We want a one-wheeled barrow for builders and gardeners, for soil, sand, rubble and wet concrete. Our merchants buy theirs abroad and want one from us: 100,000 a year, leaving the works for about 25 dollars. It should take at least 70 litres of heaped sand and be rated for 110 kg. It has to stand by itself while it is shovelled full, and with an even load the hands should carry no more than 40% of it. It gets emptied forwards, over the wheel, by one person.

It must go through a 700 mm doorway with hands on the grips, lie across a van floor 1.65 m wide, and weigh no more than 16 kg empty. It will be left out in rain, frost and sun, with cement on it. Use the ordinary 3.50-8 tyre and tube that every merchant stocks: 374 mm across, 94 mm wide, 2 bar, rated for 170 kg, on a 202.4 mm bead seat with 63.5 mm between the flanges. The hub has to match the spare wheels on sale: 25 mm bore, 76 mm long, 96 mm over the bearings. A user with a puncture should get the wheel out with two spanners.

You know the shop: sheet metal, tube and some plastics moulding. Our biggest press is 400 tonnes, and welders are hard to find, so keep the welding short.

## Design

**What the hands and the wheel carry**

People fill a barrow until it spills, whatever the label says. A tray that heaps to 80 litres holds 128 kg of sand at 1.6 kg a litre, so I size for 1300 N rather than the rated 110 kg.

With the load's centre 373 mm behind the axle and the hands 1,178 mm behind it, the hands lift 1300 x 373 / 1178 = 412 N, or 32%. The wheel takes the other 888 N. The barrow's own weight adds roughly 70 N at the axle, still well inside the tyre's 170 kg.

**The wheel goes under the front wall**

The simple layout puts the wheel ahead of the tray. To clear the tray's lip, the axle would have to move about 343 mm forward. The barrow would then be 1.81 m long, and the hands would carry 716 / 1521 = 47%. Cutting the handles to suit the van makes that 53%. Both limits are broken.

So the tyre runs beneath a sloping front wall, with 30 mm between them. The wall rises at 37 degrees, which also suits emptying: the load slides out over it.

**One tube for nose, rails, legs and handles**

Separate rails, legs and a nose hoop would be five tubes with joints between them. Welders are scarce and the price is tight, so one 3.89 m tube does it all, in nine bends of 85 mm radius on a CNC bender. The nose loops round the front of the tyre and becomes the pivot in tipping. Each leg is a V whose bend stands on the ground, 628 mm behind the axle. On those bends alone the standing triangle would reach only about 100 mm to either side at the load's centre, and about 12 kg at one edge of the empty floor would tip the barrow. Two or three shovelfuls weigh that. So a foot bar, 520 mm of the same tube, is welded across behind the bends, 706 mm behind the axle, and the triangle reaches 137 mm. If one end of the bar took all 760 N, 86 mm outside its leg, it would see 72 MPa.

The rails bend most at the tray's front support, 310 mm behind the axle: 444 N x 310 mm = 138 N m each. A 30 x 1.5 mm tube has a section modulus of 912 mm3, so the stress is 151 MPa against 355 for S355. A 25 x 1.5 mm tube would see 224 MPa, too close to yield for something that drops off kerbs. A 2 mm wall adds 1.3 kg, and so does 1 mm sheet in the tray; with either, the barrow would pass 16 kg.

**Holding the tray without weakening the rails**

Bolting the tray straight to the rails would put 9 mm holes at their worst section and raise 151 MPa to about 250. Instead, two pressed bearers of 2.5 mm S355 are welded across the tube, and the tray bolts to them. The front one is a channel that sits on the rails with four saddles. The rear one has a web between the legs and gussets folded down at its ends, so each leg gets two seams at right angles. It also keeps the legs from spreading.

The front wall overhangs the wheel, where no bearer can go. Two ribbed stays of galvanised strip prop it from the rails. Their screws do pass through the tube, but ahead of the axle, where lifting hardly bends it.

**A tray in one piece**

A tray folded from flat sheet needs about 1.1 m of corner seam, which our welders can't supply 100,000 times a year. I draw it from 0.8 mm DC01. Tearing strength round the mouth is 2.63 m x 0.8 mm x 340 MPa = 0.7 MN, and the blank holder needs about 0.9 MN more. That is some 160 tonnes, well within our press.

Drawing asks for walls that open upward (15.5 degrees at the sides, 16.5 at the rear) and large corners: 52 mm at the floor, 100 to 115 mm at the mouth. The rim is rolled into a 9 mm bead that stiffens it and hides the cut edge. Bolt heads 4.4 mm high sit in dimples 4.5 mm deep, so a shovel passes over them.

**A moulded wheel centre**

A steel wheel needs two pressings, a hub tube, welding and a coat. One moulding in glass-filled polypropylene replaces them, does not rust and serves the price. Its web is folded, with six pockets open to each side, so two mould halves form it. Two slides form the tyre's channel. Air pressure tries to open that channel for years on end, so its inside corners are round: 3 mm at the bead heels and 10 mm in the well. Its seats are 6 mm thick and its flanges 5.5 mm. At 4.5 and 4 mm they would have no reserve above 2 bar; bending stress falls with the square of the thickness, so they now see at 3.5 bar what the thinner ones would at 2. That takes 0.1 kg more plastic and slower moulding.

**An axle that can't pinch the hub**

A bolt tightened across two brackets would squeeze the hub. A 20 mm steel sleeve, 152 mm long, stands between the brackets and takes the clamping. The wheel turns on it with two acetal bushes in grease. At a walk they rub at about 0.075 m/s under 480 / (20 x 20) = 1.2 MPa. The product, 0.09 MPa m/s, is close to the 0.1 or so that dry acetal stands, so they depend on the grease, and a wear run with cement about must show how long they last. Ball bearings would cost more and need seals against cement. Loose plastic spacers carry side thrust and leave 2 mm of end float. Undoing one M12 nut and drawing the bolt frees the wheel.

**Bought parts and order of assembly**

Tyre, tube, the M12 bolt set, eight M8 screws and their lock nuts are bought.

1. Weld the bearers, foot bar and axle brackets to the bent tube, then powder coat the frame. The tray is coated separately.
2. Fit the tyre to the wheel centre, then bushes, grease, sleeve and spacers.
3. Lift the wheel between the brackets and fit the axle bolt.
4. Lay the tray on, fit its four floor bolts loosely, add the stays, then tighten. The nuts under the rails are only made snug, so that the tube stays round.
5. Push on the warmed grips.

**Check against the brief**

- *70 litres heaped:* met. The side section of 0.134 m2 times a mean width of 0.425 m gives about 57 litres to the rim; a heap at 27 degrees adds 22.
- *110 kg:* to be tested. By hand sums the rails see 151 MPa at 1300 N, but I estimate that the sheet beside the two stay bolts comes to about its yield stress at full load and may take a slight set. That leaves nothing for a drop off a kerb, so each stay bolt needs a steel doubler under the wall, pressed to fit round the bolt's dimple and bear on the sheet beyond it, its size still to be worked out, for a little more weight and cost. The model below doesn't have the doublers, and it can't be released until they are in.
- *Hands, 40% at most:* met, 32%, and less once lifted.
- *Stands while filled:* to be tested, with sand and rubble shovelled in from one side. The empty barrow's weight acts about 130 mm inside the standing triangle's edge, and the floor's front corner lies 93 mm outside it, so it takes 15.2 x 130 / 93 = 21 kg there to tip it. That is 13 litres of sand, and even a cube of that size, tight in the corner, has its centre 118 mm in from each wall, which is inside the triangle. With the barrow lifted 12 degrees for wheeling, the foot bar hangs 150 mm off the ground and only about 350 mm ahead of the hands, so whether shins clear it at a full stride is to be tried as well.
- *Emptied forwards by one person:* to be tested. When the nose touches down, the front wall slopes down by only 21 degrees, so the handles must go on up and over.
- *700 mm doorway:* met, 570 mm over the grips, or 65 mm a side for knuckles.
- *1.65 m van floor:* met, 1.47 m.
- *16 kg:* to be checked. It is 15.2 kg as modelled, which leaves 0.8 kg for the doublers and a longer nose, and these have still to be weighed.
- *Tyre and hub sizes:* met, with the bore's 25 mm taken at the hub's ends, since it narrows by 0.5 degrees a side going in. The rim has no proven reserve above 2 bar, and needs burst and warm pressure tests, since the ribs and the 3 mm wall behind its thick seats may give first. Garage air lines go well past 2 bar and a bursting rim can maim, so the wheel can't be released until those tests show a reserve. If they don't, the rim must grow thicker still, at the price of more plastic and slower moulding.
- *Wheel out with two spanners:* met, one on the axle bolt's head and one on its nut.
- *Weather and cement:* to be tested. The foot bar's ends are open in the model, and powder hardly reaches inside, so each still needs a plastic plug to keep rain and cement out and cover the cut edge. The wheel centre's polypropylene needs a grade stabilised against sunlight, which isn't specified yet, and has to be tried with knocks in frost.
- *100,000 a year:* the dies, moulds and bender suit it, and only five pieces a barrow are welded to the tube; the rates are to be proved.
- *25 dollars:* not costed, which has to be done before release. The single tube, drawn tray, moulded wheel centre and plain bushes serve it.

Three weak spots remain. The rim falls toward the rear, so a standing barrow holds only about 37 litres of wet concrete, or 89 kg at 2.4 kg a litre. Whether that is enough is a question for the merchants, still unanswered; if it isn't, the rear wall must rise, and the sides with it. The nose meets the ground only after 57.5 degrees, with the hands about 1.37 m up. And the nose clears the tyre by only about 15 mm, so a stone can lodge there. For both reasons the nose must go further forward, which widens the gap and brings it to the ground sooner, though with the front wall less steep at that moment. The van floor leaves 180 mm for that, and tipping trials must settle how much to use.

design.py (build123d, millimetres) builds the pieces and their assembly, and ends with product, the parts list, where each made piece names the folder of its shop programs. Its other words: bodies: what moves as one, the first standing still; joins: how the copies of a body hold; joints: a tree, each at 0 in the pose drawn; holds_by: the pair that keeps a setting, or hand, or load; flexible: thin and springy; rolls: how it runs on the floor; order: each copy with the way it comes from, and how far; show: about six seconds of the product at work; along: threaded on before the wire is fixed; carries: the load of its use; yearly: how many are made in a year; spec: the ratings, loads, sizes and flows of such a product.

FILE: design.py
"""Builder's wheelbarrow: drawn steel tray, one-piece tube frame, pneumatic wheel."""
from math import cos, radians, sin, tan

from build123d import *


UP = (Align.CENTER, Align.CENTER, Align.MIN)
DOWN = (Align.CENTER, Align.CENTER, Align.MAX)
FLIP = Rot(180, 0, 0)
SIDES = (1, -1)
M8_HOLE, M12_HOLE = 9, 13
SLOT_L, SLOT_R = 13, 1  # the slots under the tray's square holes hold the bolts' necks and take up the welding jig's scatter

# Tyre 3.50-8 on a standard 2.50 x 8 inch rim
TYRE_R, TYRE_HALF = 187, 47
SEAT_R, SEAT_TAPER, SEAT_HALF = 101.2, 5, 31.75  # 8 inch bead seat, 2.5 inch between the flanges
TREAD_DEPTH, TREAD_PITCHES = 4, 56
INNER_TUBE_WALL = 1.5
VALVE_D, VALVE_HOLE, VALVE_BEND, VALVE_L = 8, 11, 66, 26  # bent car-type valve on the far side
AXLE = Pos(0, 0, TYRE_R)
WHEEL = AXLE * Rot(0, 90, 0) * Rot(0, 0, 43)

# Wheel centre
WALL, SEAT_WALL, FLANGE_T, DRAFT = 3, 6, 5.5, 1  # seats and flanges bear the air's pressure
FLANGE_R, WELL_R, WEB_HALF = 114, 82, 30
WELL_HALF, SEAT_FROM = 8.5, 22  # drop centre for fitting the tyre
HEEL_R, WELL_CORNER_R = 3, 10  # the air pulls the channel's inside corners open, so they are round
SPOKES, RIB_ANGLES, RIB_T = 6, (-15, -5, 5, 15), 2.5  # the rim's ribs stand in each pocket
FLANGE_FACE = SEAT_HALF + 1 + FLANGE_T
HUB_BORE, HUB_L, OVER_BUSHES = 25, 76, 96  # as on replacement wheels
BORE_DRAFT = 0.5  # the hub's bore and the bushes' outsides have the same taper
GATE_T, GATE_BORE = 2, 23  # a disc gate in the hub's middle, clear of bushes and sleeve, is drilled out to a ring
HUB_WAIST = HUB_BORE - (HUB_L - GATE_T) * tan(radians(BORE_DRAFT))

# Axle
BRACKET_GAP = 152  # the brackets are welded 0.6 wider apart, and the bolt draws them in onto the sleeve
BRACKET_T, BRACKET_BEND_R = 4, 8
BRACKET_W, BRACKET_FLANGE, BRACKET_END_R, BRACKET_SHOULDER = 60, 38, 16, 12
SLEEVE_D, SLEEVE_WALL = 20, 3.5
BUSH_L, BUSH_FLANGE_D, BUSH_FLANGE_T, BUSH_LEAD = 20, 31, 3, 0.7
BUSH_NOSE = (OVER_BUSHES - HUB_L) / 2
BUSH_PLAY, BUSH_GRIP = 0.3, 0.1  # on the sleeve and in the hub
LUG_W, LUG_L, LUG_PLAY = 4, 5, 0.4  # two lugs key each bush to the hub
SPACER_D, SPACER_WALL, END_FLOAT = 26, 2.5, 2
SPACER_L = (BRACKET_GAP - END_FLOAT - OVER_BUSHES) / 2
AXLE_BOLT_L, AXLE_THREAD_L, WASHER_T = 180, 36, 2.5

# Frame: nose and rails lie in one sloping plane, whose origin is over the axle
TUBE_D, BEND_R = 30, 85
TUBE_WALL = 1.5
RAIL_SLOPE, RAIL_SPREAD, RAIL_RISE = 6.3, 7.5, 45
NOSE_AT, KNEE_AT = -128, 456  # along the rails: centre of the nose bend, corner of the legs
LEG_CORNER = (168, 698, -244.1)  # where the leg's two straights would meet; the bend stands on the floor
UPRIGHT_TOP, HANDLE_TOP, HANDLE_END = (182, 721, 272), (242, 1091, 532), (269, 1233, 548)
FOOT_BAR_L, FOOT_BAR_Y = 520, 706  # a straight tube on the floor, which touches the legs' bends from behind
RAILS = Plane(AXLE * Rot(RAIL_SLOPE, 0, 0) * Pos(0, 0, RAIL_RISE))
RAIL_TOP = RAILS.offset(TUBE_D / 2)

# Grip
GRIP_L, GRIP_D, GRIP_END, COLLAR_D, COLLAR_T = 116, 35, 3, 44, 6
GRIP_BORE, GRIP_LEAD = 28.5, 1.5  # as moulded, with a lead-in; it is stretched over the tube
GRIP_VENT = 3  # lets the air by as the grip leaves its core and goes onto the tube

# Tray: sizes of its inside face, which has a ledge round the floor. It holds 57 litres struck and about 80 heaped
SHEET = 0.8
FLOOR_Z, STEP, LEDGE_W = 295, 9, 22
LEDGE_Z = FLOOR_Z + STEP
LEDGE_FRONT, LEDGE_REAR, LEDGE_HALF, LEDGE_CORNER_R = 208, 757, 180, 52
MOUTH_FRONT, MOUTH_Z, MOUTH_CORNER_R = -131, 557, (115, 100)  # corners: front, rear
RIM_SLOPE, SIDE_TAPER, SIDE_LEAN, REAR_LEAN = 7.3, 1, 15.5, 16.5
RIM_W, BEAD_R = 20, 4.5
BEAD_TURN = 300  # the cut edge is rolled in under the flange
DIE_R, PUNCH_R = 8, 10
DIMPLE_FLAT, DIMPLE_DEPTH, DIMPLE_SLOPE = 24, 4.5, 27
PAD_W, PAD_L = 28, 100  # long dimples in the front wall, which spread the stays' push and sink their bolts
TRAY_HOLE_L = 9.5  # the square holes are a little long, since they are punched aslant
REAR_BOLTS = (124, 678)
FRONT_BOLTS = (100, 310)
RIM = Plane(Pos(0, MOUTH_FRONT, MOUTH_Z) * Rot(-RIM_SLOPE, 0, 0))
FRONT_WALL = Plane(RIM.origin, x_dir=(1, 0, 0), z_dir=(0, MOUTH_Z - LEDGE_Z, LEDGE_FRONT - MOUTH_FRONT))
REAR_WALL = Plane((0, LEDGE_REAR, LEDGE_Z), z_dir=(0, -1, tan(radians(REAR_LEAN))))
SIDE_WALL = Plane((LEDGE_HALF, LEDGE_FRONT, LEDGE_Z), z_dir=(-1, tan(radians(SIDE_TAPER)), tan(radians(SIDE_LEAN))))

# Bearers under the tray
BEARER_Z = FLOOR_Z - SHEET
BEARER_T, BEARER_BEND_R = 2.5, 5
CUP_D = 36  # flat of the cups that take the tray's dimples
REAR_BEARER_L, REAR_BEARER_H, REAR_BEARER_HALF = 337, 64, 46  # its back web stands between the legs
WEB_COPE, WEB_COPE_R = 2.5, 300  # the web's ends follow the legs along the weld
GUSSET_X, GUSSET_TOE = 178, 24  # its ends are folded down as gussets, so deep at the front, which butt on the legs
GUSSET_HEEL = 26  # their back edges follow the legs' bends, from so far behind the bolts
GUSSET_RELIEF = 11  # the corner between gusset and web is notched out
FRONT_BEARER_H, FRONT_BEARER_HALF = 25, 38
SADDLE_R, SADDLE_PAST = TUBE_D / 2 + 0.5, 12  # notches that sit on the rails and reach so far past their crowns

# Stays
STAY_W, STAY_BEND_R, STAY_Y = 30, 4, -20
STAY_T = 2.5
STAY_FOOT_AT, STAY_TOP_AT = -46, 120  # the bolts: along the rail, and down the front wall
STAY_TIP, STAY_TIP_R = 15, 12
STAY_SLOT_L = 18  # the top bolt's neck slides in it until the stay fits
STAY_RIB_R, STAY_RIB_H, STAY_RIB_END = 11, 5, 22  # a round rib, whose ends are struck so far from the bends

# M8 fixings: cup square bolts ISO 8678 in the tray, flanged button screws ISO 7380-2 in the rails, flanged lock nuts DIN 6926
SCREW_D, SCREW_HEAD_H, SCREW_FLANGE_D = 8, 4.4, 17.8
CUP_HEAD_D, NECK_W, NECK_L = 18, 8.3, 3
NUT_H, NUT_THREAD_H = 9.4, 7.6
TRAY_SCREW_L, RAIL_SCREW_L = 16, 45


def rail_x(along):
    """Half the distance between the rails' centres."""
    return BEND_R / cos(radians(RAIL_SPREAD)) + (along - NOSE_AT) * tan(radians(RAIL_SPREAD))


def meet(plane, start, way):
    """Where a line meets a plane."""
    return plane.intersect(Axis(start, way))


def frame_corners():
    """Corners of the tube's centre line, from one handle round the nose to the other."""
    nose = RAILS.from_local_coords((0, NOSE_AT - BEND_R / sin(radians(RAIL_SPREAD)), 0))
    knee = RAILS.from_local_coords((rail_x(KNEE_AT), KNEE_AT, 0))
    side = [Vector(p) for p in (knee, LEG_CORNER, UPRIGHT_TOP, HANDLE_TOP, HANDLE_END)]
    return [*side[::-1], nose, *(Vector(-p.X, p.Y, p.Z) for p in side)]


STAY_X = rail_x(STAY_FOOT_AT)
STAY_HEEL = meet(RAIL_TOP, (0, STAY_Y, 0), (0, 0, 1))
PADS = FRONT_WALL.offset(-DIMPLE_DEPTH)
STAY_H = meet(PADS.offset(-SHEET), STAY_HEEL, (0, 0, 1)).Z - STAY_HEEL.Z

# Seats of the screw heads, z pointing away from the work
FLOOR_SEATS = [Pos(s * x, y, FLOOR_Z - DIMPLE_DEPTH) for x, y in (FRONT_BOLTS, REAR_BOLTS) for s in SIDES]
WALL_SEATS = [PADS.location * Pos(s * STAY_X, STAY_TOP_AT) for s in SIDES]
RAIL_SEATS = [RAIL_TOP.location * Pos(s * STAY_X, STAY_FOOT_AT, STAY_T) for s in SIDES]


def make_frame():
    with BuildPart() as frame:
        with BuildLine() as path:
            FilletPolyline(*frame_corners(), radius=BEND_R)
        with BuildSketch(Plane(HANDLE_END, z_dir=Vector(HANDLE_END) - Vector(HANDLE_TOP))):
            Circle(TUBE_D / 2)
            Circle(TUBE_D / 2 - TUBE_WALL, mode=Mode.SUBTRACT)
        sweep(path=path.wire())
        with Locations(RAIL_SEATS):
            Cylinder(M8_HOLE / 2, 2 * TUBE_D, align=DOWN, mode=Mode.SUBTRACT)
    return frame.part


def tray_outline(plane, radii, t=0, grow=0):
    """Where the tray's walls, t further out, cut a plane; grown by a margin, with round corners."""
    corners = []
    for wall, way in ((FRONT_WALL, -1), (REAR_WALL, 1)):
        middle = meet(wall.offset(-t), plane.origin, plane.y_dir) + plane.y_dir * way * grow
        corner = plane.to_local_coords(meet(SIDE_WALL.offset(-t), middle, plane.x_dir))
        corners += [(-way * side * (corner.X + grow), corner.Y) for side in (-1, 1)]
    with BuildSketch(plane) as outline:
        Polygon(*corners, align=None)
        fillet(outline.vertices().group_by(Axis.Y)[0], radii[0] + grow + t)
        fillet(outline.vertices().group_by(Axis.Y)[-1], radii[1] + grow + t)
    return outline.sketch.face()


def rim_outline(grow):
    return tray_outline(RIM, MOUTH_CORNER_R, grow=grow)


def stay_pad(t):
    """The hollow of a pad (t = 0) or its outside, about the bolt's seat."""
    grow = 2 * t * tan(radians(DIMPLE_SLOPE / 2))
    with BuildPart() as pad:
        with BuildSketch(Plane.XY.offset(-t)):
            SlotOverall(PAD_L + grow, PAD_W + grow, rotation=90)
        extrude(amount=DIMPLE_DEPTH + 1, taper=DIMPLE_SLOPE - 90)
        fillet(pad.edges().group_by(Axis.Z)[0], PUNCH_R + t)
    return pad.part


def tray_form(t, margin):
    """All that lies inside the tray's inner (t = 0) or outer face, under a plate on its flat rim."""
    top, level = RIM.offset(-t), Plane.XY.offset(LEDGE_Z - t)
    corners = 2 * [LEDGE_CORNER_R]
    step_top = Pos(0, 0, -t) * tray_outline(Plane.XY.offset(LEDGE_Z), corners, grow=t * tan(radians(22.5)) - LEDGE_W)
    step_foot = Pos(0, 0, -t - STEP) * tray_outline(Plane.XY.offset(LEDGE_Z), corners, grow=t * tan(radians(22.5)) - LEDGE_W - STEP)
    dimple_r = DIMPLE_FLAT / 2 + t * tan(radians(DIMPLE_SLOPE / 2))
    with BuildPart() as form:
        loft([tray_outline(level, corners, t), tray_outline(top, MOUTH_CORNER_R, t)], ruled=True)
        loft([step_foot, step_top], ruled=True)
        extrude(rim_outline(margin).translate(-t * RIM.z_dir), amount=BEAD_R, dir=RIM.z_dir)
        with Locations(FLOOR_SEATS), Locations((0, 0, -t)):
            Cone(dimple_r, dimple_r + DIMPLE_DEPTH / tan(radians(DIMPLE_SLOPE)), DIMPLE_DEPTH, align=UP)
        flange = form.faces().filter_by(RIM).sort_by(Axis.Z)[0]
        fillet(flange.inner_wires()[0].edges(), DIE_R - t)
        fillet([e for f in form.faces().filter_by(Plane.XY) for e in f.outer_wire().edges()], PUNCH_R + t)
        with Locations(WALL_SEATS):
            add(stay_pad(t))
        fillet([e for f in form.faces() - form.faces().filter_by(RIM) for w in f.inner_wires() for e in w.edges()], PUNCH_R - t)
    return form.part


def neck_hole(length):
    """What is punched out for a bolt's square neck: a square, or a slot along y."""
    with BuildPart() as hole:
        with BuildSketch():
            RectangleRounded(M8_HOLE, length, SLOT_R)
        extrude(amount=M8_HOLE, both=True)
    return hole.part


def tray_pan(flange):
    """The tray as drawn and pierced, with a flat flange. Its origin is the front of the mouth, with the rim level."""
    with BuildPart() as pan:
        add(tray_form(SHEET, flange))
        add(tray_form(0, 2 * flange), mode=Mode.SUBTRACT)
        with Locations(FLOOR_SEATS + WALL_SEATS):
            add(neck_hole(TRAY_HOLE_L), mode=Mode.SUBTRACT)
    return RIM.to_local_coords(pan.part)


def make_tray():
    """The pan, with a bead rolled round its rim."""
    with BuildPart() as tray:
        add(tray_pan(RIM_W))
        with BuildSketch(Plane.YZ):
            with BuildLine():
                CenterArc((-RIM_W, -BEAD_R), BEAD_R, 90, BEAD_TURN)
                offset(amount=SHEET, side=Side.LEFT, closed=True, kind=Kind.INTERSECTION)
            make_face()
        sweep(path=RIM.to_local_coords(rim_outline(RIM_W)).outer_wire())
    return tray.part


def bent_strip(corners, thickness, radius, width):
    """A strip along x, whose outer face runs through corners in y and z; the metal lies to its left."""
    with BuildPart() as strip:
        with BuildSketch(Plane.YZ):
            with BuildLine():
                FilletPolyline(*corners, radius=radius + thickness)
                offset(amount=thickness, side=Side.LEFT, closed=True, kind=Kind.INTERSECTION)
            make_face()
        extrude(amount=width / 2, both=True)
    return strip.part


def bearer(section, bolt_x):
    """A bent section with a slotted cup under each bolt. Its origin is on top, between the bolts."""
    with BuildPart() as part:
        add(section)
        for drop, mode in ((BEARER_T, Mode.ADD), (0, Mode.SUBTRACT)):
            with Locations([(side * bolt_x, 0, -drop) for side in SIDES]):
                Cone(CUP_D / 2, CUP_D / 2 + DIMPLE_DEPTH, DIMPLE_DEPTH, align=DOWN, mode=mode)
        with GridLocations(2 * bolt_x, 1, 2, 1):
            add(neck_hole(SLOT_L), mode=Mode.SUBTRACT)
    return part.part


def channel(half, depth, length):
    return bent_strip([(half, -depth), (half, 0), (-half, 0), (-half, -depth)], BEARER_T, BEARER_BEND_R, length)


def make_rear_bearer():
    """Web and gusset make a box corner at each leg, with a seam on either side of it."""
    half, depth, notch = REAR_BEARER_HALF, REAR_BEARER_H, GUSSET_RELIEF
    with BuildPart() as section:
        add(channel(GUSSET_X, depth, 2 * half), rotation=(0, 0, 90))
        with BuildSketch(Plane.YZ):
            Polygon((-half, 0), (-half, -GUSSET_TOE), (GUSSET_HEEL - notch, -depth), (half, -depth), (half, -notch), (half - notch, -notch),
                    (half - notch, 0), align=None)
            with Locations((GUSSET_HEEL + BEND_R, -depth)):
                Circle(BEND_R, mode=Mode.SUBTRACT)
        extrude(amount=GUSSET_X, both=True, mode=Mode.INTERSECT)
        with BuildPart():  # the web
            add(bent_strip([(half, -depth), (half, 0), (0, 0)], BEARER_T, BEARER_BEND_R, REAR_BEARER_L))
            with BuildSketch(Plane.XZ), Locations([(side * (REAR_BEARER_L / 2 - WEB_COPE + WEB_COPE_R), -depth) for side in SIDES]):
                Circle(WEB_COPE_R)
            extrude(amount=-half, mode=Mode.SUBTRACT)
    return bearer(section.part, REAR_BOLTS[0])


def saddle(side):
    """x and z of the rail's centre where it passes the front bearer's front (-1) or rear (1) flange."""
    centre = meet(RAILS, (0, FRONT_BOLTS[1] + side * (FRONT_BEARER_HALF - BEARER_T / 2), 0), (0, 0, 1))
    return rail_x(RAILS.to_local_coords(centre).Y), centre.Z - BEARER_Z


def make_front_bearer():
    front, rear = (saddle(side)[0] + SADDLE_PAST for side in (-1, 1))
    half, top = FRONT_BEARER_HALF, FRONT_BEARER_HALF - BEARER_BEND_R - BEARER_T
    with BuildPart() as section:
        add(channel(half, FRONT_BEARER_H, 2 * rear))
        with BuildSketch():  # its ends follow the spread of the rails
            Polygon((0, -half), (front, -half), (front, -top), (rear, top), (rear, half), (0, half), align=None)
            mirror(about=Plane.YZ)
        extrude(amount=-FRONT_BEARER_H, mode=Mode.INTERSECT)
        for side in SIDES:
            x, z = saddle(side)
            with BuildSketch(Plane.XZ), Locations((x, z - SADDLE_R), (-x, z - SADDLE_R)):
                SlotCenterToCenter(2 * SADDLE_R, 2 * SADDLE_R, rotation=90)
            extrude(amount=-side * half, mode=Mode.SUBTRACT)
    return bearer(section.part, FRONT_BOLTS[0])


def bracket_web(top):
    """The axle bracket's outline about the axle, up to the height top."""
    with BuildSketch() as web:
        with BuildLine():
            CenterArc((0, 0), BRACKET_END_R, 0, 360)
            Polyline((-BRACKET_W / 2, BRACKET_SHOULDER), (-BRACKET_W / 2, top), (BRACKET_W / 2, top), (BRACKET_W / 2, BRACKET_SHOULDER))
        make_hull()
    return web.sketch


def make_axle_bracket():
    """Its origin is on the axle, at the web's inner face; the flange points along y."""
    top = RAIL_RISE - TUBE_D / 2
    with BuildPart() as bracket:
        add(bent_strip([(BRACKET_FLANGE, top), (0, top), (0, -BRACKET_END_R)], BRACKET_T, BRACKET_BEND_R, BRACKET_W))
        with BuildSketch(Plane.XZ):
            add(bracket_web(top))
            Circle(M12_HOLE / 2, mode=Mode.SUBTRACT)
        extrude(amount=-BRACKET_FLANGE, mode=Mode.INTERSECT)
    return bracket.part


def stay_corners():
    """y and z of the stay's outer face from its heel: foot tip, heel, shoulder, top tip."""
    toe = RAIL_TOP.from_local_coords((0, STAY_FOOT_AT - STAY_TIP, 0)) - STAY_HEEL
    tip = PADS.from_local_coords((0, STAY_TOP_AT - STAY_TIP, -SHEET)) - STAY_HEEL
    return [(toe.Y, toe.Z), (0, 0), (0, STAY_H), (tip.Y, tip.Z)]


def stay_rib(t):
    """The rib's hollow (t = 0) or its outside, with blended roots, on a pad that lies behind that face."""
    with BuildPart() as rib:
        with Locations((0, STAY_RIB_R - STAY_RIB_H - STAY_T, STAY_H / 2)):
            Cylinder(STAY_RIB_R - STAY_T + t, STAY_H - 2 * STAY_RIB_END)
            with Locations([(0, 0, side * (STAY_H / 2 - STAY_RIB_END)) for side in SIDES]):
                Sphere(STAY_RIB_R - STAY_T + t)
        split(bisect_by=Plane.XZ.offset(t))
        with BuildSketch(Plane.XZ.offset(t)), Locations((0, STAY_H / 2)):
            Rectangle(STAY_W - 2, STAY_H - STAY_RIB_END + 2)
        extrude(amount=-STAY_T / 2)
        fillet(rib.faces().filter_by(Plane.XZ).sort_by(Axis.Y)[0].inner_wires()[0].edges(), STAY_BEND_R - t)
    return rib.part


def stay_seats():
    """The two screws' seats, seen from the stay's heel."""
    return [Pos(-STAY_HEEL - Vector(STAY_X, 0, 0)) * seat for seat in (RAIL_SEATS[0], WALL_SEATS[0])]


def make_stay():
    with BuildPart() as stay:
        add(bent_strip(stay_corners(), STAY_T, STAY_BEND_R, STAY_W))
        fillet(stay.edges().filter_by(lambda e: abs(e.length - STAY_T) < 0.01).group_by(Axis.Z)[0], STAY_TIP_R)
        add(stay_rib(STAY_T))
        add(stay_rib(0), mode=Mode.SUBTRACT)
        foot, top = stay_seats()
        with BuildSketch(Plane(foot)):
            Circle(M8_HOLE / 2)
        with BuildSketch(Plane(top)):
            SlotOverall(STAY_SLOT_L, M8_HOLE, rotation=90)
        extrude(amount=2 * STAY_T, both=True, mode=Mode.SUBTRACT)
    return stay.part


def make_grip():
    r, collar, bore = GRIP_D / 2, COLLAR_D / 2, GRIP_BORE / 2
    with BuildPart() as grip:
        with BuildSketch(Plane.XZ) as section:
            Polygon((bore + GRIP_LEAD, 0), (collar, 0), (collar, COLLAR_T), (r, COLLAR_T), (r - 1, GRIP_L), (0, GRIP_L),
                    (0, GRIP_L - GRIP_END), (bore, GRIP_L - GRIP_END), (bore, GRIP_LEAD), align=None)
            fillet(section.vertices().group_by(Axis.Y)[-1].sort_by(Axis.X)[-1], 5)
            fillet(section.vertices().filter_by(lambda v: v.X > r - 0.01), 2)
        revolve(axis=Axis.Z)
        Hole(GRIP_VENT / 2)
    return grip.part


def rim_channel():
    """Half of the channel that holds the tyre, as radius and z: well, bead seat, flange."""
    toe = SEAT_R - (SEAT_HALF - SEAT_FROM) * tan(radians(SEAT_TAPER))
    return [(WELL_R, 0), (WELL_R, WELL_HALF), (toe, SEAT_FROM), (SEAT_R, SEAT_HALF), (FLANGE_R, FLANGE_FACE - FLANGE_T)]


def spoke_pocket(radius, depth):
    """A drafted pocket of the folded web, open to +z, along x."""
    half = radians(90 / SPOKES)
    apex = (WALL / 2 - WEB_HALF * tan(radians(DRAFT))) / sin(half)
    with BuildPart() as pocket:
        with BuildSketch(Plane.XY.offset(WEB_HALF)):
            Polygon((apex, 0), *[(apex + FLANGE_R, side * FLANGE_R * tan(half)) for side in (-1, 1)], align=None)
            Circle(radius, mode=Mode.INTERSECT)
            Circle(HUB_BORE / 2 + WALL, mode=Mode.SUBTRACT)
        extrude(amount=-depth, taper=DRAFT)
    return pocket.part


def rim_rib():
    with BuildPart() as rib:
        with BuildSketch(Plane.XY.offset(WELL_HALF)), Locations(((WELL_R + SEAT_R - WALL) / 2, 0)):
            Rectangle(SEAT_R - WELL_R, RIB_T)
        extrude(amount=WEB_HALF - WELL_HALF, taper=DRAFT)
        split(bisect_by=Plane((WELL_R, 0, WELL_HALF + 1), z_dir=(WELL_HALF - SEAT_FROM, 0, SEAT_R - WELL_R)))
    return rib.part

def lugs(length, play=0):
    """A drafted bar across the hub's end, under z = 0: the bush's lugs, or with play the hub's notches for them."""
    with BuildPart() as bar:
        with BuildSketch():
            Rectangle(LUG_W + play, length)
        extrude(amount=-LUG_L - play, taper=DRAFT)
    return bar.part

def make_wheel_centre(valve_hole=True):
    hub, seat = HUB_BORE / 2, SEAT_R - SEAT_WALL
    pockets = [Rot(0, 0, (k + 1) * 180 / SPOKES) * Rot(180 * k, 0, 0) for k in range(2 * SPOKES)]  # on alternate sides
    with BuildPart() as centre:
        with BuildSketch(Plane.XZ):  # hub and web
            Polygon((GATE_BORE / 2, 0), (WELL_R - 1, 0), (WELL_R - 1, WELL_HALF), (WELL_R + 0.2, WELL_HALF + 2), (WELL_R - 0.2, WEB_HALF),
                    (hub + WALL - 0.2, WEB_HALF), (hub + WALL - 0.4, HUB_L / 2), (hub, HUB_L / 2),
                    (HUB_WAIST / 2, GATE_T / 2), (GATE_BORE / 2, GATE_T / 2), align=None)
            mirror(about=Plane.XZ)
        revolve(axis=Axis.Z)
        with Locations(pockets):
            add(spoke_pocket(SEAT_R, WEB_HALF), mode=Mode.SUBTRACT)
        with BuildSketch(Plane.XZ) as rim:
            Polygon(*rim_channel(), (FLANGE_R, FLANGE_FACE), (seat + 0.3, FLANGE_FACE), (seat, SEAT_FROM + 0.5),
                    (WELL_R - 5, WELL_HALF), (WELL_R - 5, 0), align=None)
            chamfer(rim.vertices().group_by(Axis.X)[-1], 0.8)
            fillet(rim.vertices().sort_by_distance((SEAT_R, SEAT_HALF))[0], HEEL_R)
            fillet(rim.vertices().sort_by_distance((WELL_R, WELL_HALF))[0], WELL_CORNER_R)
            mirror(about=Plane.XZ)
        revolve(axis=Axis.Z)
        with Locations(pockets):
            add(spoke_pocket(WELL_R - WALL + 0.4, 2 * WEB_HALF - WALL), mode=Mode.SUBTRACT)
            with Locations([Rot(0, 0, angle) for angle in RIB_ANGLES]):
                add(rim_rib())
        with Locations(Location(), FLIP), Locations((0, 0, HUB_L / 2)):
            add(lugs(2 * HUB_BORE, LUG_PLAY), mode=Mode.SUBTRACT)
        if valve_hole:
            with Locations((WELL_R, 0, 0)):
                Cylinder(VALVE_HOLE / 2, 4 * WALL, rotation=(0, 90, 0), mode=Mode.SUBTRACT)
    return centre.part


def make_bush():
    with BuildPart() as bush:
        with BuildSketch():
            Circle((HUB_BORE + BUSH_GRIP) / 2)
        extrude(amount=-BUSH_L, taper=BORE_DRAFT)
        with BuildSketch():
            Circle(SPACER_D / 2)
        extrude(amount=BUSH_NOSE, taper=DRAFT)
        Cylinder(BUSH_FLANGE_D / 2, BUSH_FLANGE_T, align=UP)
        add(lugs(BUSH_FLANGE_D - 1))
        Hole((SLEEVE_D + BUSH_PLAY) / 2)
        chamfer(bush.faces().sort_by(Axis.Z)[0].edges(), BUSH_LEAD)
    return bush.part


def tube(diameter, wall, length):
    with BuildPart() as part:
        Cylinder(diameter / 2, length, align=UP)
        Hole(diameter / 2 - wall)
    return part.part


def make_axle_sleeve():
    return tube(SLEEVE_D, SLEEVE_WALL, BRACKET_GAP)


def make_spacer():
    return tube(SPACER_D, SPACER_WALL, SPACER_L)


def make_foot_bar():
    return tube(TUBE_D, TUBE_WALL, FOOT_BAR_L)


# Bought parts
def tyre_lining():
    """Half of the tyre's inside, from the bead's toe to the crown, as radius and z."""
    with BuildLine() as lining:
        Line(rim_channel()[2], (FLANGE_R + 2, SEAT_HALF - 5))
        ThreePointArc((FLANGE_R + 2, SEAT_HALF - 5), (140, TYRE_HALF - 5), (165, 33))
        ThreePointArc((165, 33), (175, 18), (TYRE_R - 2 * TREAD_DEPTH, 0))
    return lining.line


def make_tyre():
    heel, shoulder, crown = (FLANGE_R + 0.5, FLANGE_FACE - FLANGE_T + 0.1), (159, TYRE_HALF - 2), TYRE_R - TREAD_DEPTH
    centre_block = [(-8.5, 3.8), (0, 0.5), (8.5, 3.8), (8.5, 9.5), (0, 13), (-8.5, 9.5)]
    shoulder_block = [(-8, 16.5), (0, 13), (8, 16.5), (10.5, 28), (6, TYRE_HALF), (-5, TYRE_HALF), (-5.5, 28)]
    blocks = []
    for outline, phase in ((centre_block, 0.25), (shoulder_block, 0.75)):
        with BuildPart() as block:
            with BuildSketch(Plane.XZ):
                with BuildLine():
                    top = ThreePointArc((shoulder[0] + 2, TYRE_HALF - 1), (TYRE_R - 6.5, 28), (TYRE_R - 0.4, 0))
                    Polyline(top @ 1, (crown - 2, 0), (crown - 7, 23), (shoulder[0] + 2, TYRE_HALF - 7), top @ 0)
                make_face()
            extrude(amount=TYRE_HALF, both=True)
            with BuildSketch(Plane.YZ):
                Polygon(*outline, align=None)
            extrude(amount=TYRE_R + 1, dir=(1, 0, 0), mode=Mode.INTERSECT)
        for side, shift in ((Location(), phase), (FLIP, phase + 0.5)):
            blocks += [Rot(0, 0, (k + shift) * 360 / TREAD_PITCHES) * side * block.part for k in range(TREAD_PITCHES)]
    with BuildPart() as tyre:
        with BuildSketch(Plane.XZ):
            with BuildLine():
                add(tyre_lining())
                FilletPolyline(*rim_channel()[2:4], heel, radius=HEEL_R)
                ThreePointArc(heel, (140, TYRE_HALF), shoulder)
                Polyline(shoulder, (crown - 6.5, 28.5), (crown, 14), (crown, 0), (crown - TREAD_DEPTH, 0))
            make_face()
            with Locations((120, SEAT_HALF + 6), (shoulder[0] - 2, shoulder[1] + 0.3)):  # moulded rings on the sidewall
                Circle(1.2)
            mirror(about=Plane.XZ)
        revolve(axis=Axis.Z)
        add(blocks)
    return tyre.part


def make_inner_tube():
    with BuildPart() as inner:
        with BuildSketch(Plane.XZ) as section:
            with BuildLine():
                add(tyre_lining())
                FilletPolyline(*rim_channel()[:3], radius=WELL_CORNER_R)
                Line((WELL_R, 0), (TYRE_R - 2 * TREAD_DEPTH, 0))
            make_face()
            mirror(about=Plane.XZ)
            offset(amount=-0.1)
            offset(section.sketch_local, amount=-INNER_TUBE_WALL, mode=Mode.SUBTRACT)
        revolve(axis=Axis.Z)
        with BuildLine() as stem:
            FilletPolyline((WELL_R + 1, 0, 0), (VALVE_BEND, 0, 0), (VALVE_BEND, 0, -VALVE_L), radius=VALVE_D)
        with BuildSketch(Plane.YZ.offset(WELL_R + 1)):
            Circle(VALVE_D / 2)
        sweep(path=stem.wire())
        with Locations((VALVE_BEND, 0, -VALVE_L)):  # dust cap
            Cylinder(VALVE_D / 2 + 1, 10, align=DOWN)
    return inner.part


def make_tray_screw():
    with BuildPart() as bolt:
        with BuildSketch(Plane.XZ):
            with BuildLine():
                Polyline((0, SCREW_HEAD_H), (0, -TRAY_SCREW_L), (SCREW_D / 2 - 0.6, -TRAY_SCREW_L), (SCREW_D / 2, 0.6 - TRAY_SCREW_L),
                         (SCREW_D / 2, 0), (CUP_HEAD_D / 2, 0), (CUP_HEAD_D / 2, 0.5))
                TangentArc((0, SCREW_HEAD_H), (CUP_HEAD_D / 2, 0.5), tangent=(1, 0))
            make_face()
        revolve(axis=Axis.Z)
        Box(NECK_W, NECK_W, NECK_L, align=DOWN)
    return bolt.part


def make_rail_screw():
    with BuildPart() as screw:
        with BuildSketch(Plane.XZ):
            with BuildLine():
                Polyline((3.3, SCREW_HEAD_H), (0, SCREW_HEAD_H), (0, -RAIL_SCREW_L), (SCREW_D / 2 - 0.6, -RAIL_SCREW_L), (SCREW_D / 2, 0.6 - RAIL_SCREW_L),
                         (SCREW_D / 2, 0), (SCREW_FLANGE_D / 2, 0), (SCREW_FLANGE_D / 2, 1.1), (7, 1.5))
                RadiusArc((7, 1.5), (3.3, SCREW_HEAD_H), -8)
            make_face()
        revolve(axis=Axis.Z)
        with BuildSketch(Plane.XY.offset(SCREW_HEAD_H)):
            RegularPolygon(2.5, 6, major_radius=False)
        extrude(amount=-3, mode=Mode.SUBTRACT)
    return screw.part


def hexagon(across, height):
    with BuildPart() as part:
        with BuildSketch():
            RegularPolygon(across / 2, 6, major_radius=False)
        extrude(amount=height)
    return part.part


def make_flange_nut():
    with BuildPart() as nut:
        add(hexagon(13, NUT_THREAD_H))
        Cylinder(6, NUT_H, align=UP)
        Cylinder(17.9 / 2, 1.2, align=UP)
        Hole(SCREW_D / 2)
    return nut.part


def make_axle_bolt():
    with BuildPart() as bolt:
        add(hexagon(18, 7.5))
        Cylinder(6, AXLE_BOLT_L, align=DOWN)
    return bolt.part


def make_axle_nut():
    with BuildPart() as nut:
        add(hexagon(18, 10.8))
        Cylinder(8.4, 14.4, align=UP)
        Hole(6)
    return nut.part


def make_axle_washer():
    return tube(24, 5.5, WASHER_T)


if __name__ == "__main__":
    stay, grip, bracket = make_stay(), make_grip(), make_axle_bracket()
    bush, spacer = make_bush(), make_spacer()
    tray_screw, rail_screw, nut = make_tray_screw(), make_rail_screw(), make_flange_nut()
    outward = [AXLE * Rot(0, side * 90, 0) for side in SIDES]
    corners = frame_corners()
    handles = [Plane(corners[end], z_dir=corners[end] - corners[bend]).location for end, bend in ((0, 1), (-1, -2))]
    bracket_face = BRACKET_GAP / 2 + BRACKET_T
    assembly = Compound(children=[
        Location() * make_frame(),  # Frame-1
        Pos(0, FRONT_BOLTS[1], BEARER_Z) * make_front_bearer(),  # Front bearer-1
        Pos(0, REAR_BOLTS[1], BEARER_Z) * make_rear_bearer(),  # Rear bearer-1
        Pos(-FOOT_BAR_L / 2, FOOT_BAR_Y, TUBE_D / 2) * Rot(0, 90, 0) * make_foot_bar(),  # Foot bar-1
        *[AXLE * Rot(RAIL_SLOPE, 0, -side * 90) * Pos(0, BRACKET_GAP / 2) * bracket for side in SIDES],  # Axle bracket
        RIM.location * make_tray(),  # Tray-1
        *[Pos(STAY_HEEL + Vector(side * STAY_X, 0, 0)) * stay for side in SIDES],  # Stay
        *[end * Pos(0, 0, GRIP_END - GRIP_L) * grip for end in handles],  # Grip
        WHEEL * make_wheel_centre(),  # Wheel centre-1
        WHEEL * make_tyre(),  # Tyre-1
        WHEEL * make_inner_tube(),  # Inner tube-1
        *[end * Pos(0, 0, HUB_L / 2) * bush for end in (WHEEL, WHEEL * FLIP)],  # Bush
        *[out * Pos(0, 0, OVER_BUSHES / 2 + END_FLOAT / 4) * spacer for out in outward],  # Spacer
        outward[0] * Pos(0, 0, -BRACKET_GAP / 2) * make_axle_sleeve(),  # Axle sleeve-1
        outward[0] * Pos(0, 0, bracket_face) * make_axle_bolt(),  # Axle bolt-1
        outward[1] * Pos(0, 0, bracket_face) * make_axle_washer(),  # Axle washer-1
        outward[1] * Pos(0, 0, bracket_face + WASHER_T) * make_axle_nut(),  # Axle nut-1
        *[seat * tray_screw for seat in FLOOR_SEATS + WALL_SEATS],  # Tray screw
        *[seat * rail_screw for seat in RAIL_SEATS],  # Rail screw
        *[seat * FLIP * Pos(0, 0, SHEET + BEARER_T) * nut for seat in FLOOR_SEATS],  # Nut
        *[seat * FLIP * Pos(0, 0, SHEET + STAY_T) * nut for seat in WALL_SEATS],  # Nut
        *[seat * FLIP * Pos(0, 0, STAY_T + TUBE_D) * nut for seat in RAIL_SEATS],  # Nut
    ])


def thread(male, start, end, d=SCREW_D, pitch=1.25):
    return [{"male": male, "d": d, "pitch": pitch, "from": [0, 0, start], "to": [0, 0, end]}]


def put(way, travel, *copies):
    return {"put": list(copies), "from": list(way), "travel": travel}


def copies(name, *numbers):
    return [f"{name}-{n}" for n in numbers]


BLACK = "#1d1e20 paint"
TYRE_UNIT = "pneumatic tyre 3.50-8 with inner tube and bent valve, 374 x 94, 2 bar, 170 kg"
UPWARD, DOWNWARD, NEAR, FAR = (0, 0, 1), (0, 0, -1), (1, 0, 0), (-1, 0, 0)
HANDLE_WAY = (Vector(HANDLE_END) - Vector(HANDLE_TOP)).normalized()
product = {
    "name": "Builder's wheelbarrow",
    "yearly": 100000,
    "pieces": {
        "Frame": {"folder": "frame", "material": "structural steel S355", "finish": BLACK},
        "Front bearer": {"folder": "front_bearer", "material": "structural steel S355", "finish": BLACK},
        "Rear bearer": {"folder": "rear_bearer", "material": "structural steel S355", "finish": BLACK},
        "Foot bar": {"folder": "foot_bar", "material": "structural steel S355", "finish": BLACK},
        "Axle bracket": {"folder": "axle_bracket", "material": "structural steel S355", "finish": BLACK},
        "Tray": {"folder": "tray", "material": "steel DC01", "finish": BLACK},
        "Stay": {"folder": "stay", "material": "galvanised steel DX51D", "finish": "zinc steel"},
        "Grip": {"folder": "grip", "material": "TPE", "finish": "#343434 plastic"},  # 85 Shore A
        "Wheel centre": {"folder": "wheel_centre", "material": "PP-GF30", "finish": "black plastic"},
        "Bush": {"folder": "bush", "material": "acetal (POM)", "finish": "black plastic"},  # hardly swells in the wet, so it spares the hub
        "Spacer": {"folder": "spacer", "material": "HDPE", "finish": "black plastic"},
        "Axle sleeve": {"folder": "axle_sleeve", "material": "structural steel S355", "finish": "zinc steel"},
        "Tyre": {"bought": TYRE_UNIT, "material": "rubber", "finish": "black rubber", "grams": 1300},
        "Inner tube": {"bought": TYRE_UNIT, "material": "butyl rubber", "finish": "black rubber", "grams": 300, "flexible": True},
        "Axle bolt": {"bought": f"hexagon bolt with plain shank M12 x {AXLE_BOLT_L}, DIN 931, class 8.8, zinc plated", "material": "steel, class 8.8",
                      "finish": "zinc steel", "threads": thread(True, AXLE_THREAD_L - AXLE_BOLT_L, -AXLE_BOLT_L, d=12, pitch=1.75)},
        "Axle washer": {"bought": "ISO7089 M12"},
        "Axle nut": {"bought": "ISO7040 M12"},
        "Tray screw": {"bought": f"cup square bolt with short neck M8 x {TRAY_SCREW_L}, ISO 8678, zinc plated", "material": "steel, class 8.8",
                       "finish": "zinc steel", "threads": thread(True, -NECK_L, -TRAY_SCREW_L)},
        "Rail screw": {"bought": f"flanged button head screw M8 x {RAIL_SCREW_L}, ISO 7380-2, zinc plated", "material": "steel, class 8.8",
                       "finish": "zinc steel", "threads": thread(True, 0, -RAIL_SCREW_L)},
        "Nut": {"bought": "flanged nylon-insert lock nut M8, class 8, zinc plated, DIN 6926", "material": "steel, class 8",
                "finish": "zinc steel", "grams": 7.9, "threads": thread(False, 0, NUT_H)},
    },
    "bodies": {
        "spacers": copies("Spacer", 1, 2),
        "frame": ["Frame-1", "Front bearer-1", "Rear bearer-1", "Foot bar-1", "Tray-1", "Axle sleeve-1", "Axle bolt-1", "Axle washer-1", "Axle nut-1",
                  *(copy for name in ("Axle bracket", "Stay", "Grip", "Rail screw") for copy in copies(name, 1, 2)),
                  *copies("Tray screw", *range(1, 7)), *copies("Nut", *range(1, 9))],
        "wheel": ["Wheel centre-1", "Tyre-1", "Inner tube-1", *copies("Bush", 1, 2)],
    },
    "joins": [
        *[[piece, "Frame-1", "weld"] for piece in ("Front bearer-1", "Rear bearer-1", "Foot bar-1", "Axle bracket-1", "Axle bracket-2")],  # MIG
        *[[grip, "Frame-1", "press"] for grip in copies("Grip", 1, 2)],  # warmed and stretched on
        # A push fit only: the lugs make the bushes turn with the hub, and the spacers keep them in
        *[[bush, "Wheel centre-1", "press"] for bush in copies("Bush", 1, 2)],
    ],
    "joints": [
        # The floor ends the lift both ways, at the legs and at the nose. To empty it the whole barrow then rolls on
        # over its nose, to about 100 degrees, which is no joint
        {"name": "lift", "type": "hinge", "on": "spacers", "moves": "frame", "at": [0, 0, TYRE_R], "axis": [1, 0, 0], "range": [0, 57.5], "holds_by": "hand"},
        {"name": "wheel", "type": "hinge", "on": "frame", "moves": "wheel", "at": [0, 0, TYRE_R], "axis": [1, 0, 0]},
    ],
    "rolls": {"along": [0, -1, 0], "wheels": [["wheel", "Tyre-1"]]},
    "order": [
        {"put": ["Frame-1"]},
        put(UPWARD, 60, "Front bearer-1"),
        put((0, -1, 0), 60, "Rear bearer-1"),
        put((0, 1, 0), 60, "Foot bar-1"),
        put(-RAILS.z_dir, 40, "Axle bracket-1", "Axle bracket-2"),
        {"group": "wheel", "steps": [
            {"put": ["Wheel centre-1"]},
            put(FAR, 100, "Tyre-1", "Inner tube-1"),  # each bead is levered over the flange by way of the drop centre, and air holds it
            put(NEAR, 40, "Bush-1"),
            put(FAR, 40, "Bush-2"),
            put(NEAR, 140, "Axle sleeve-1"),  # the hub is packed with grease between the bushes
            put(NEAR, 50, "Spacer-1"),
            put(FAR, 50, "Spacer-2"),
        ]},
        put(-RAILS.z_dir, 260, "@wheel"),
        put(NEAR, 200, "Axle bolt-1"),
        put(FAR, 30, "Axle washer-1"),
        put(FAR, 30, "Axle nut-1"),  # tightened to 25 N m
        put(UPWARD, 300, "Tray-1"),
        put(UPWARD, 30, *copies("Tray screw", 1, 2, 3, 4)),
        put(DOWNWARD, 25, *copies("Nut", 1, 2, 3, 4)),  # tightened once the stays are on
        put(NEAR, 60, "Stay-1"),
        put(FAR, 60, "Stay-2"),
        put(RAILS.z_dir, 50, *copies("Rail screw", 1, 2)),
        put(-RAILS.z_dir, 20, *copies("Nut", 7, 8)),  # only snug, so that the tube stays round: their inserts lock them
        put(FRONT_WALL.z_dir, 30, *copies("Tray screw", 5, 6)),
        put(-FRONT_WALL.z_dir, 20, *copies("Nut", 5, 6)),
        put(HANDLE_WAY, 130, "Grip-1"),
        put((-HANDLE_WAY.X, HANDLE_WAY.Y, HANDLE_WAY.Z), 130, "Grip-2"),
    ],
    "show": [
        {"move": {"lift": 12}, "seconds": 0.8},
        {"move": {"roll": 700}, "seconds": 1.7},
        {"move": {"lift": 57}, "seconds": 1.2},
        {"move": {"lift": 12}, "seconds": 0.8},
        {"move": {"roll": 0}, "seconds": 1.4},
        {"move": {"lift": 0}, "seconds": 0.6},
    ],
    "carries": [{"on": ["Tray-1"], "newtons": 1300, "at": [0, 373, FLOOR_Z]}],  # 130 kg, under the centre of a full tray
    "spec": {"size": [570, 1470, 565], "grams": 15200},
}
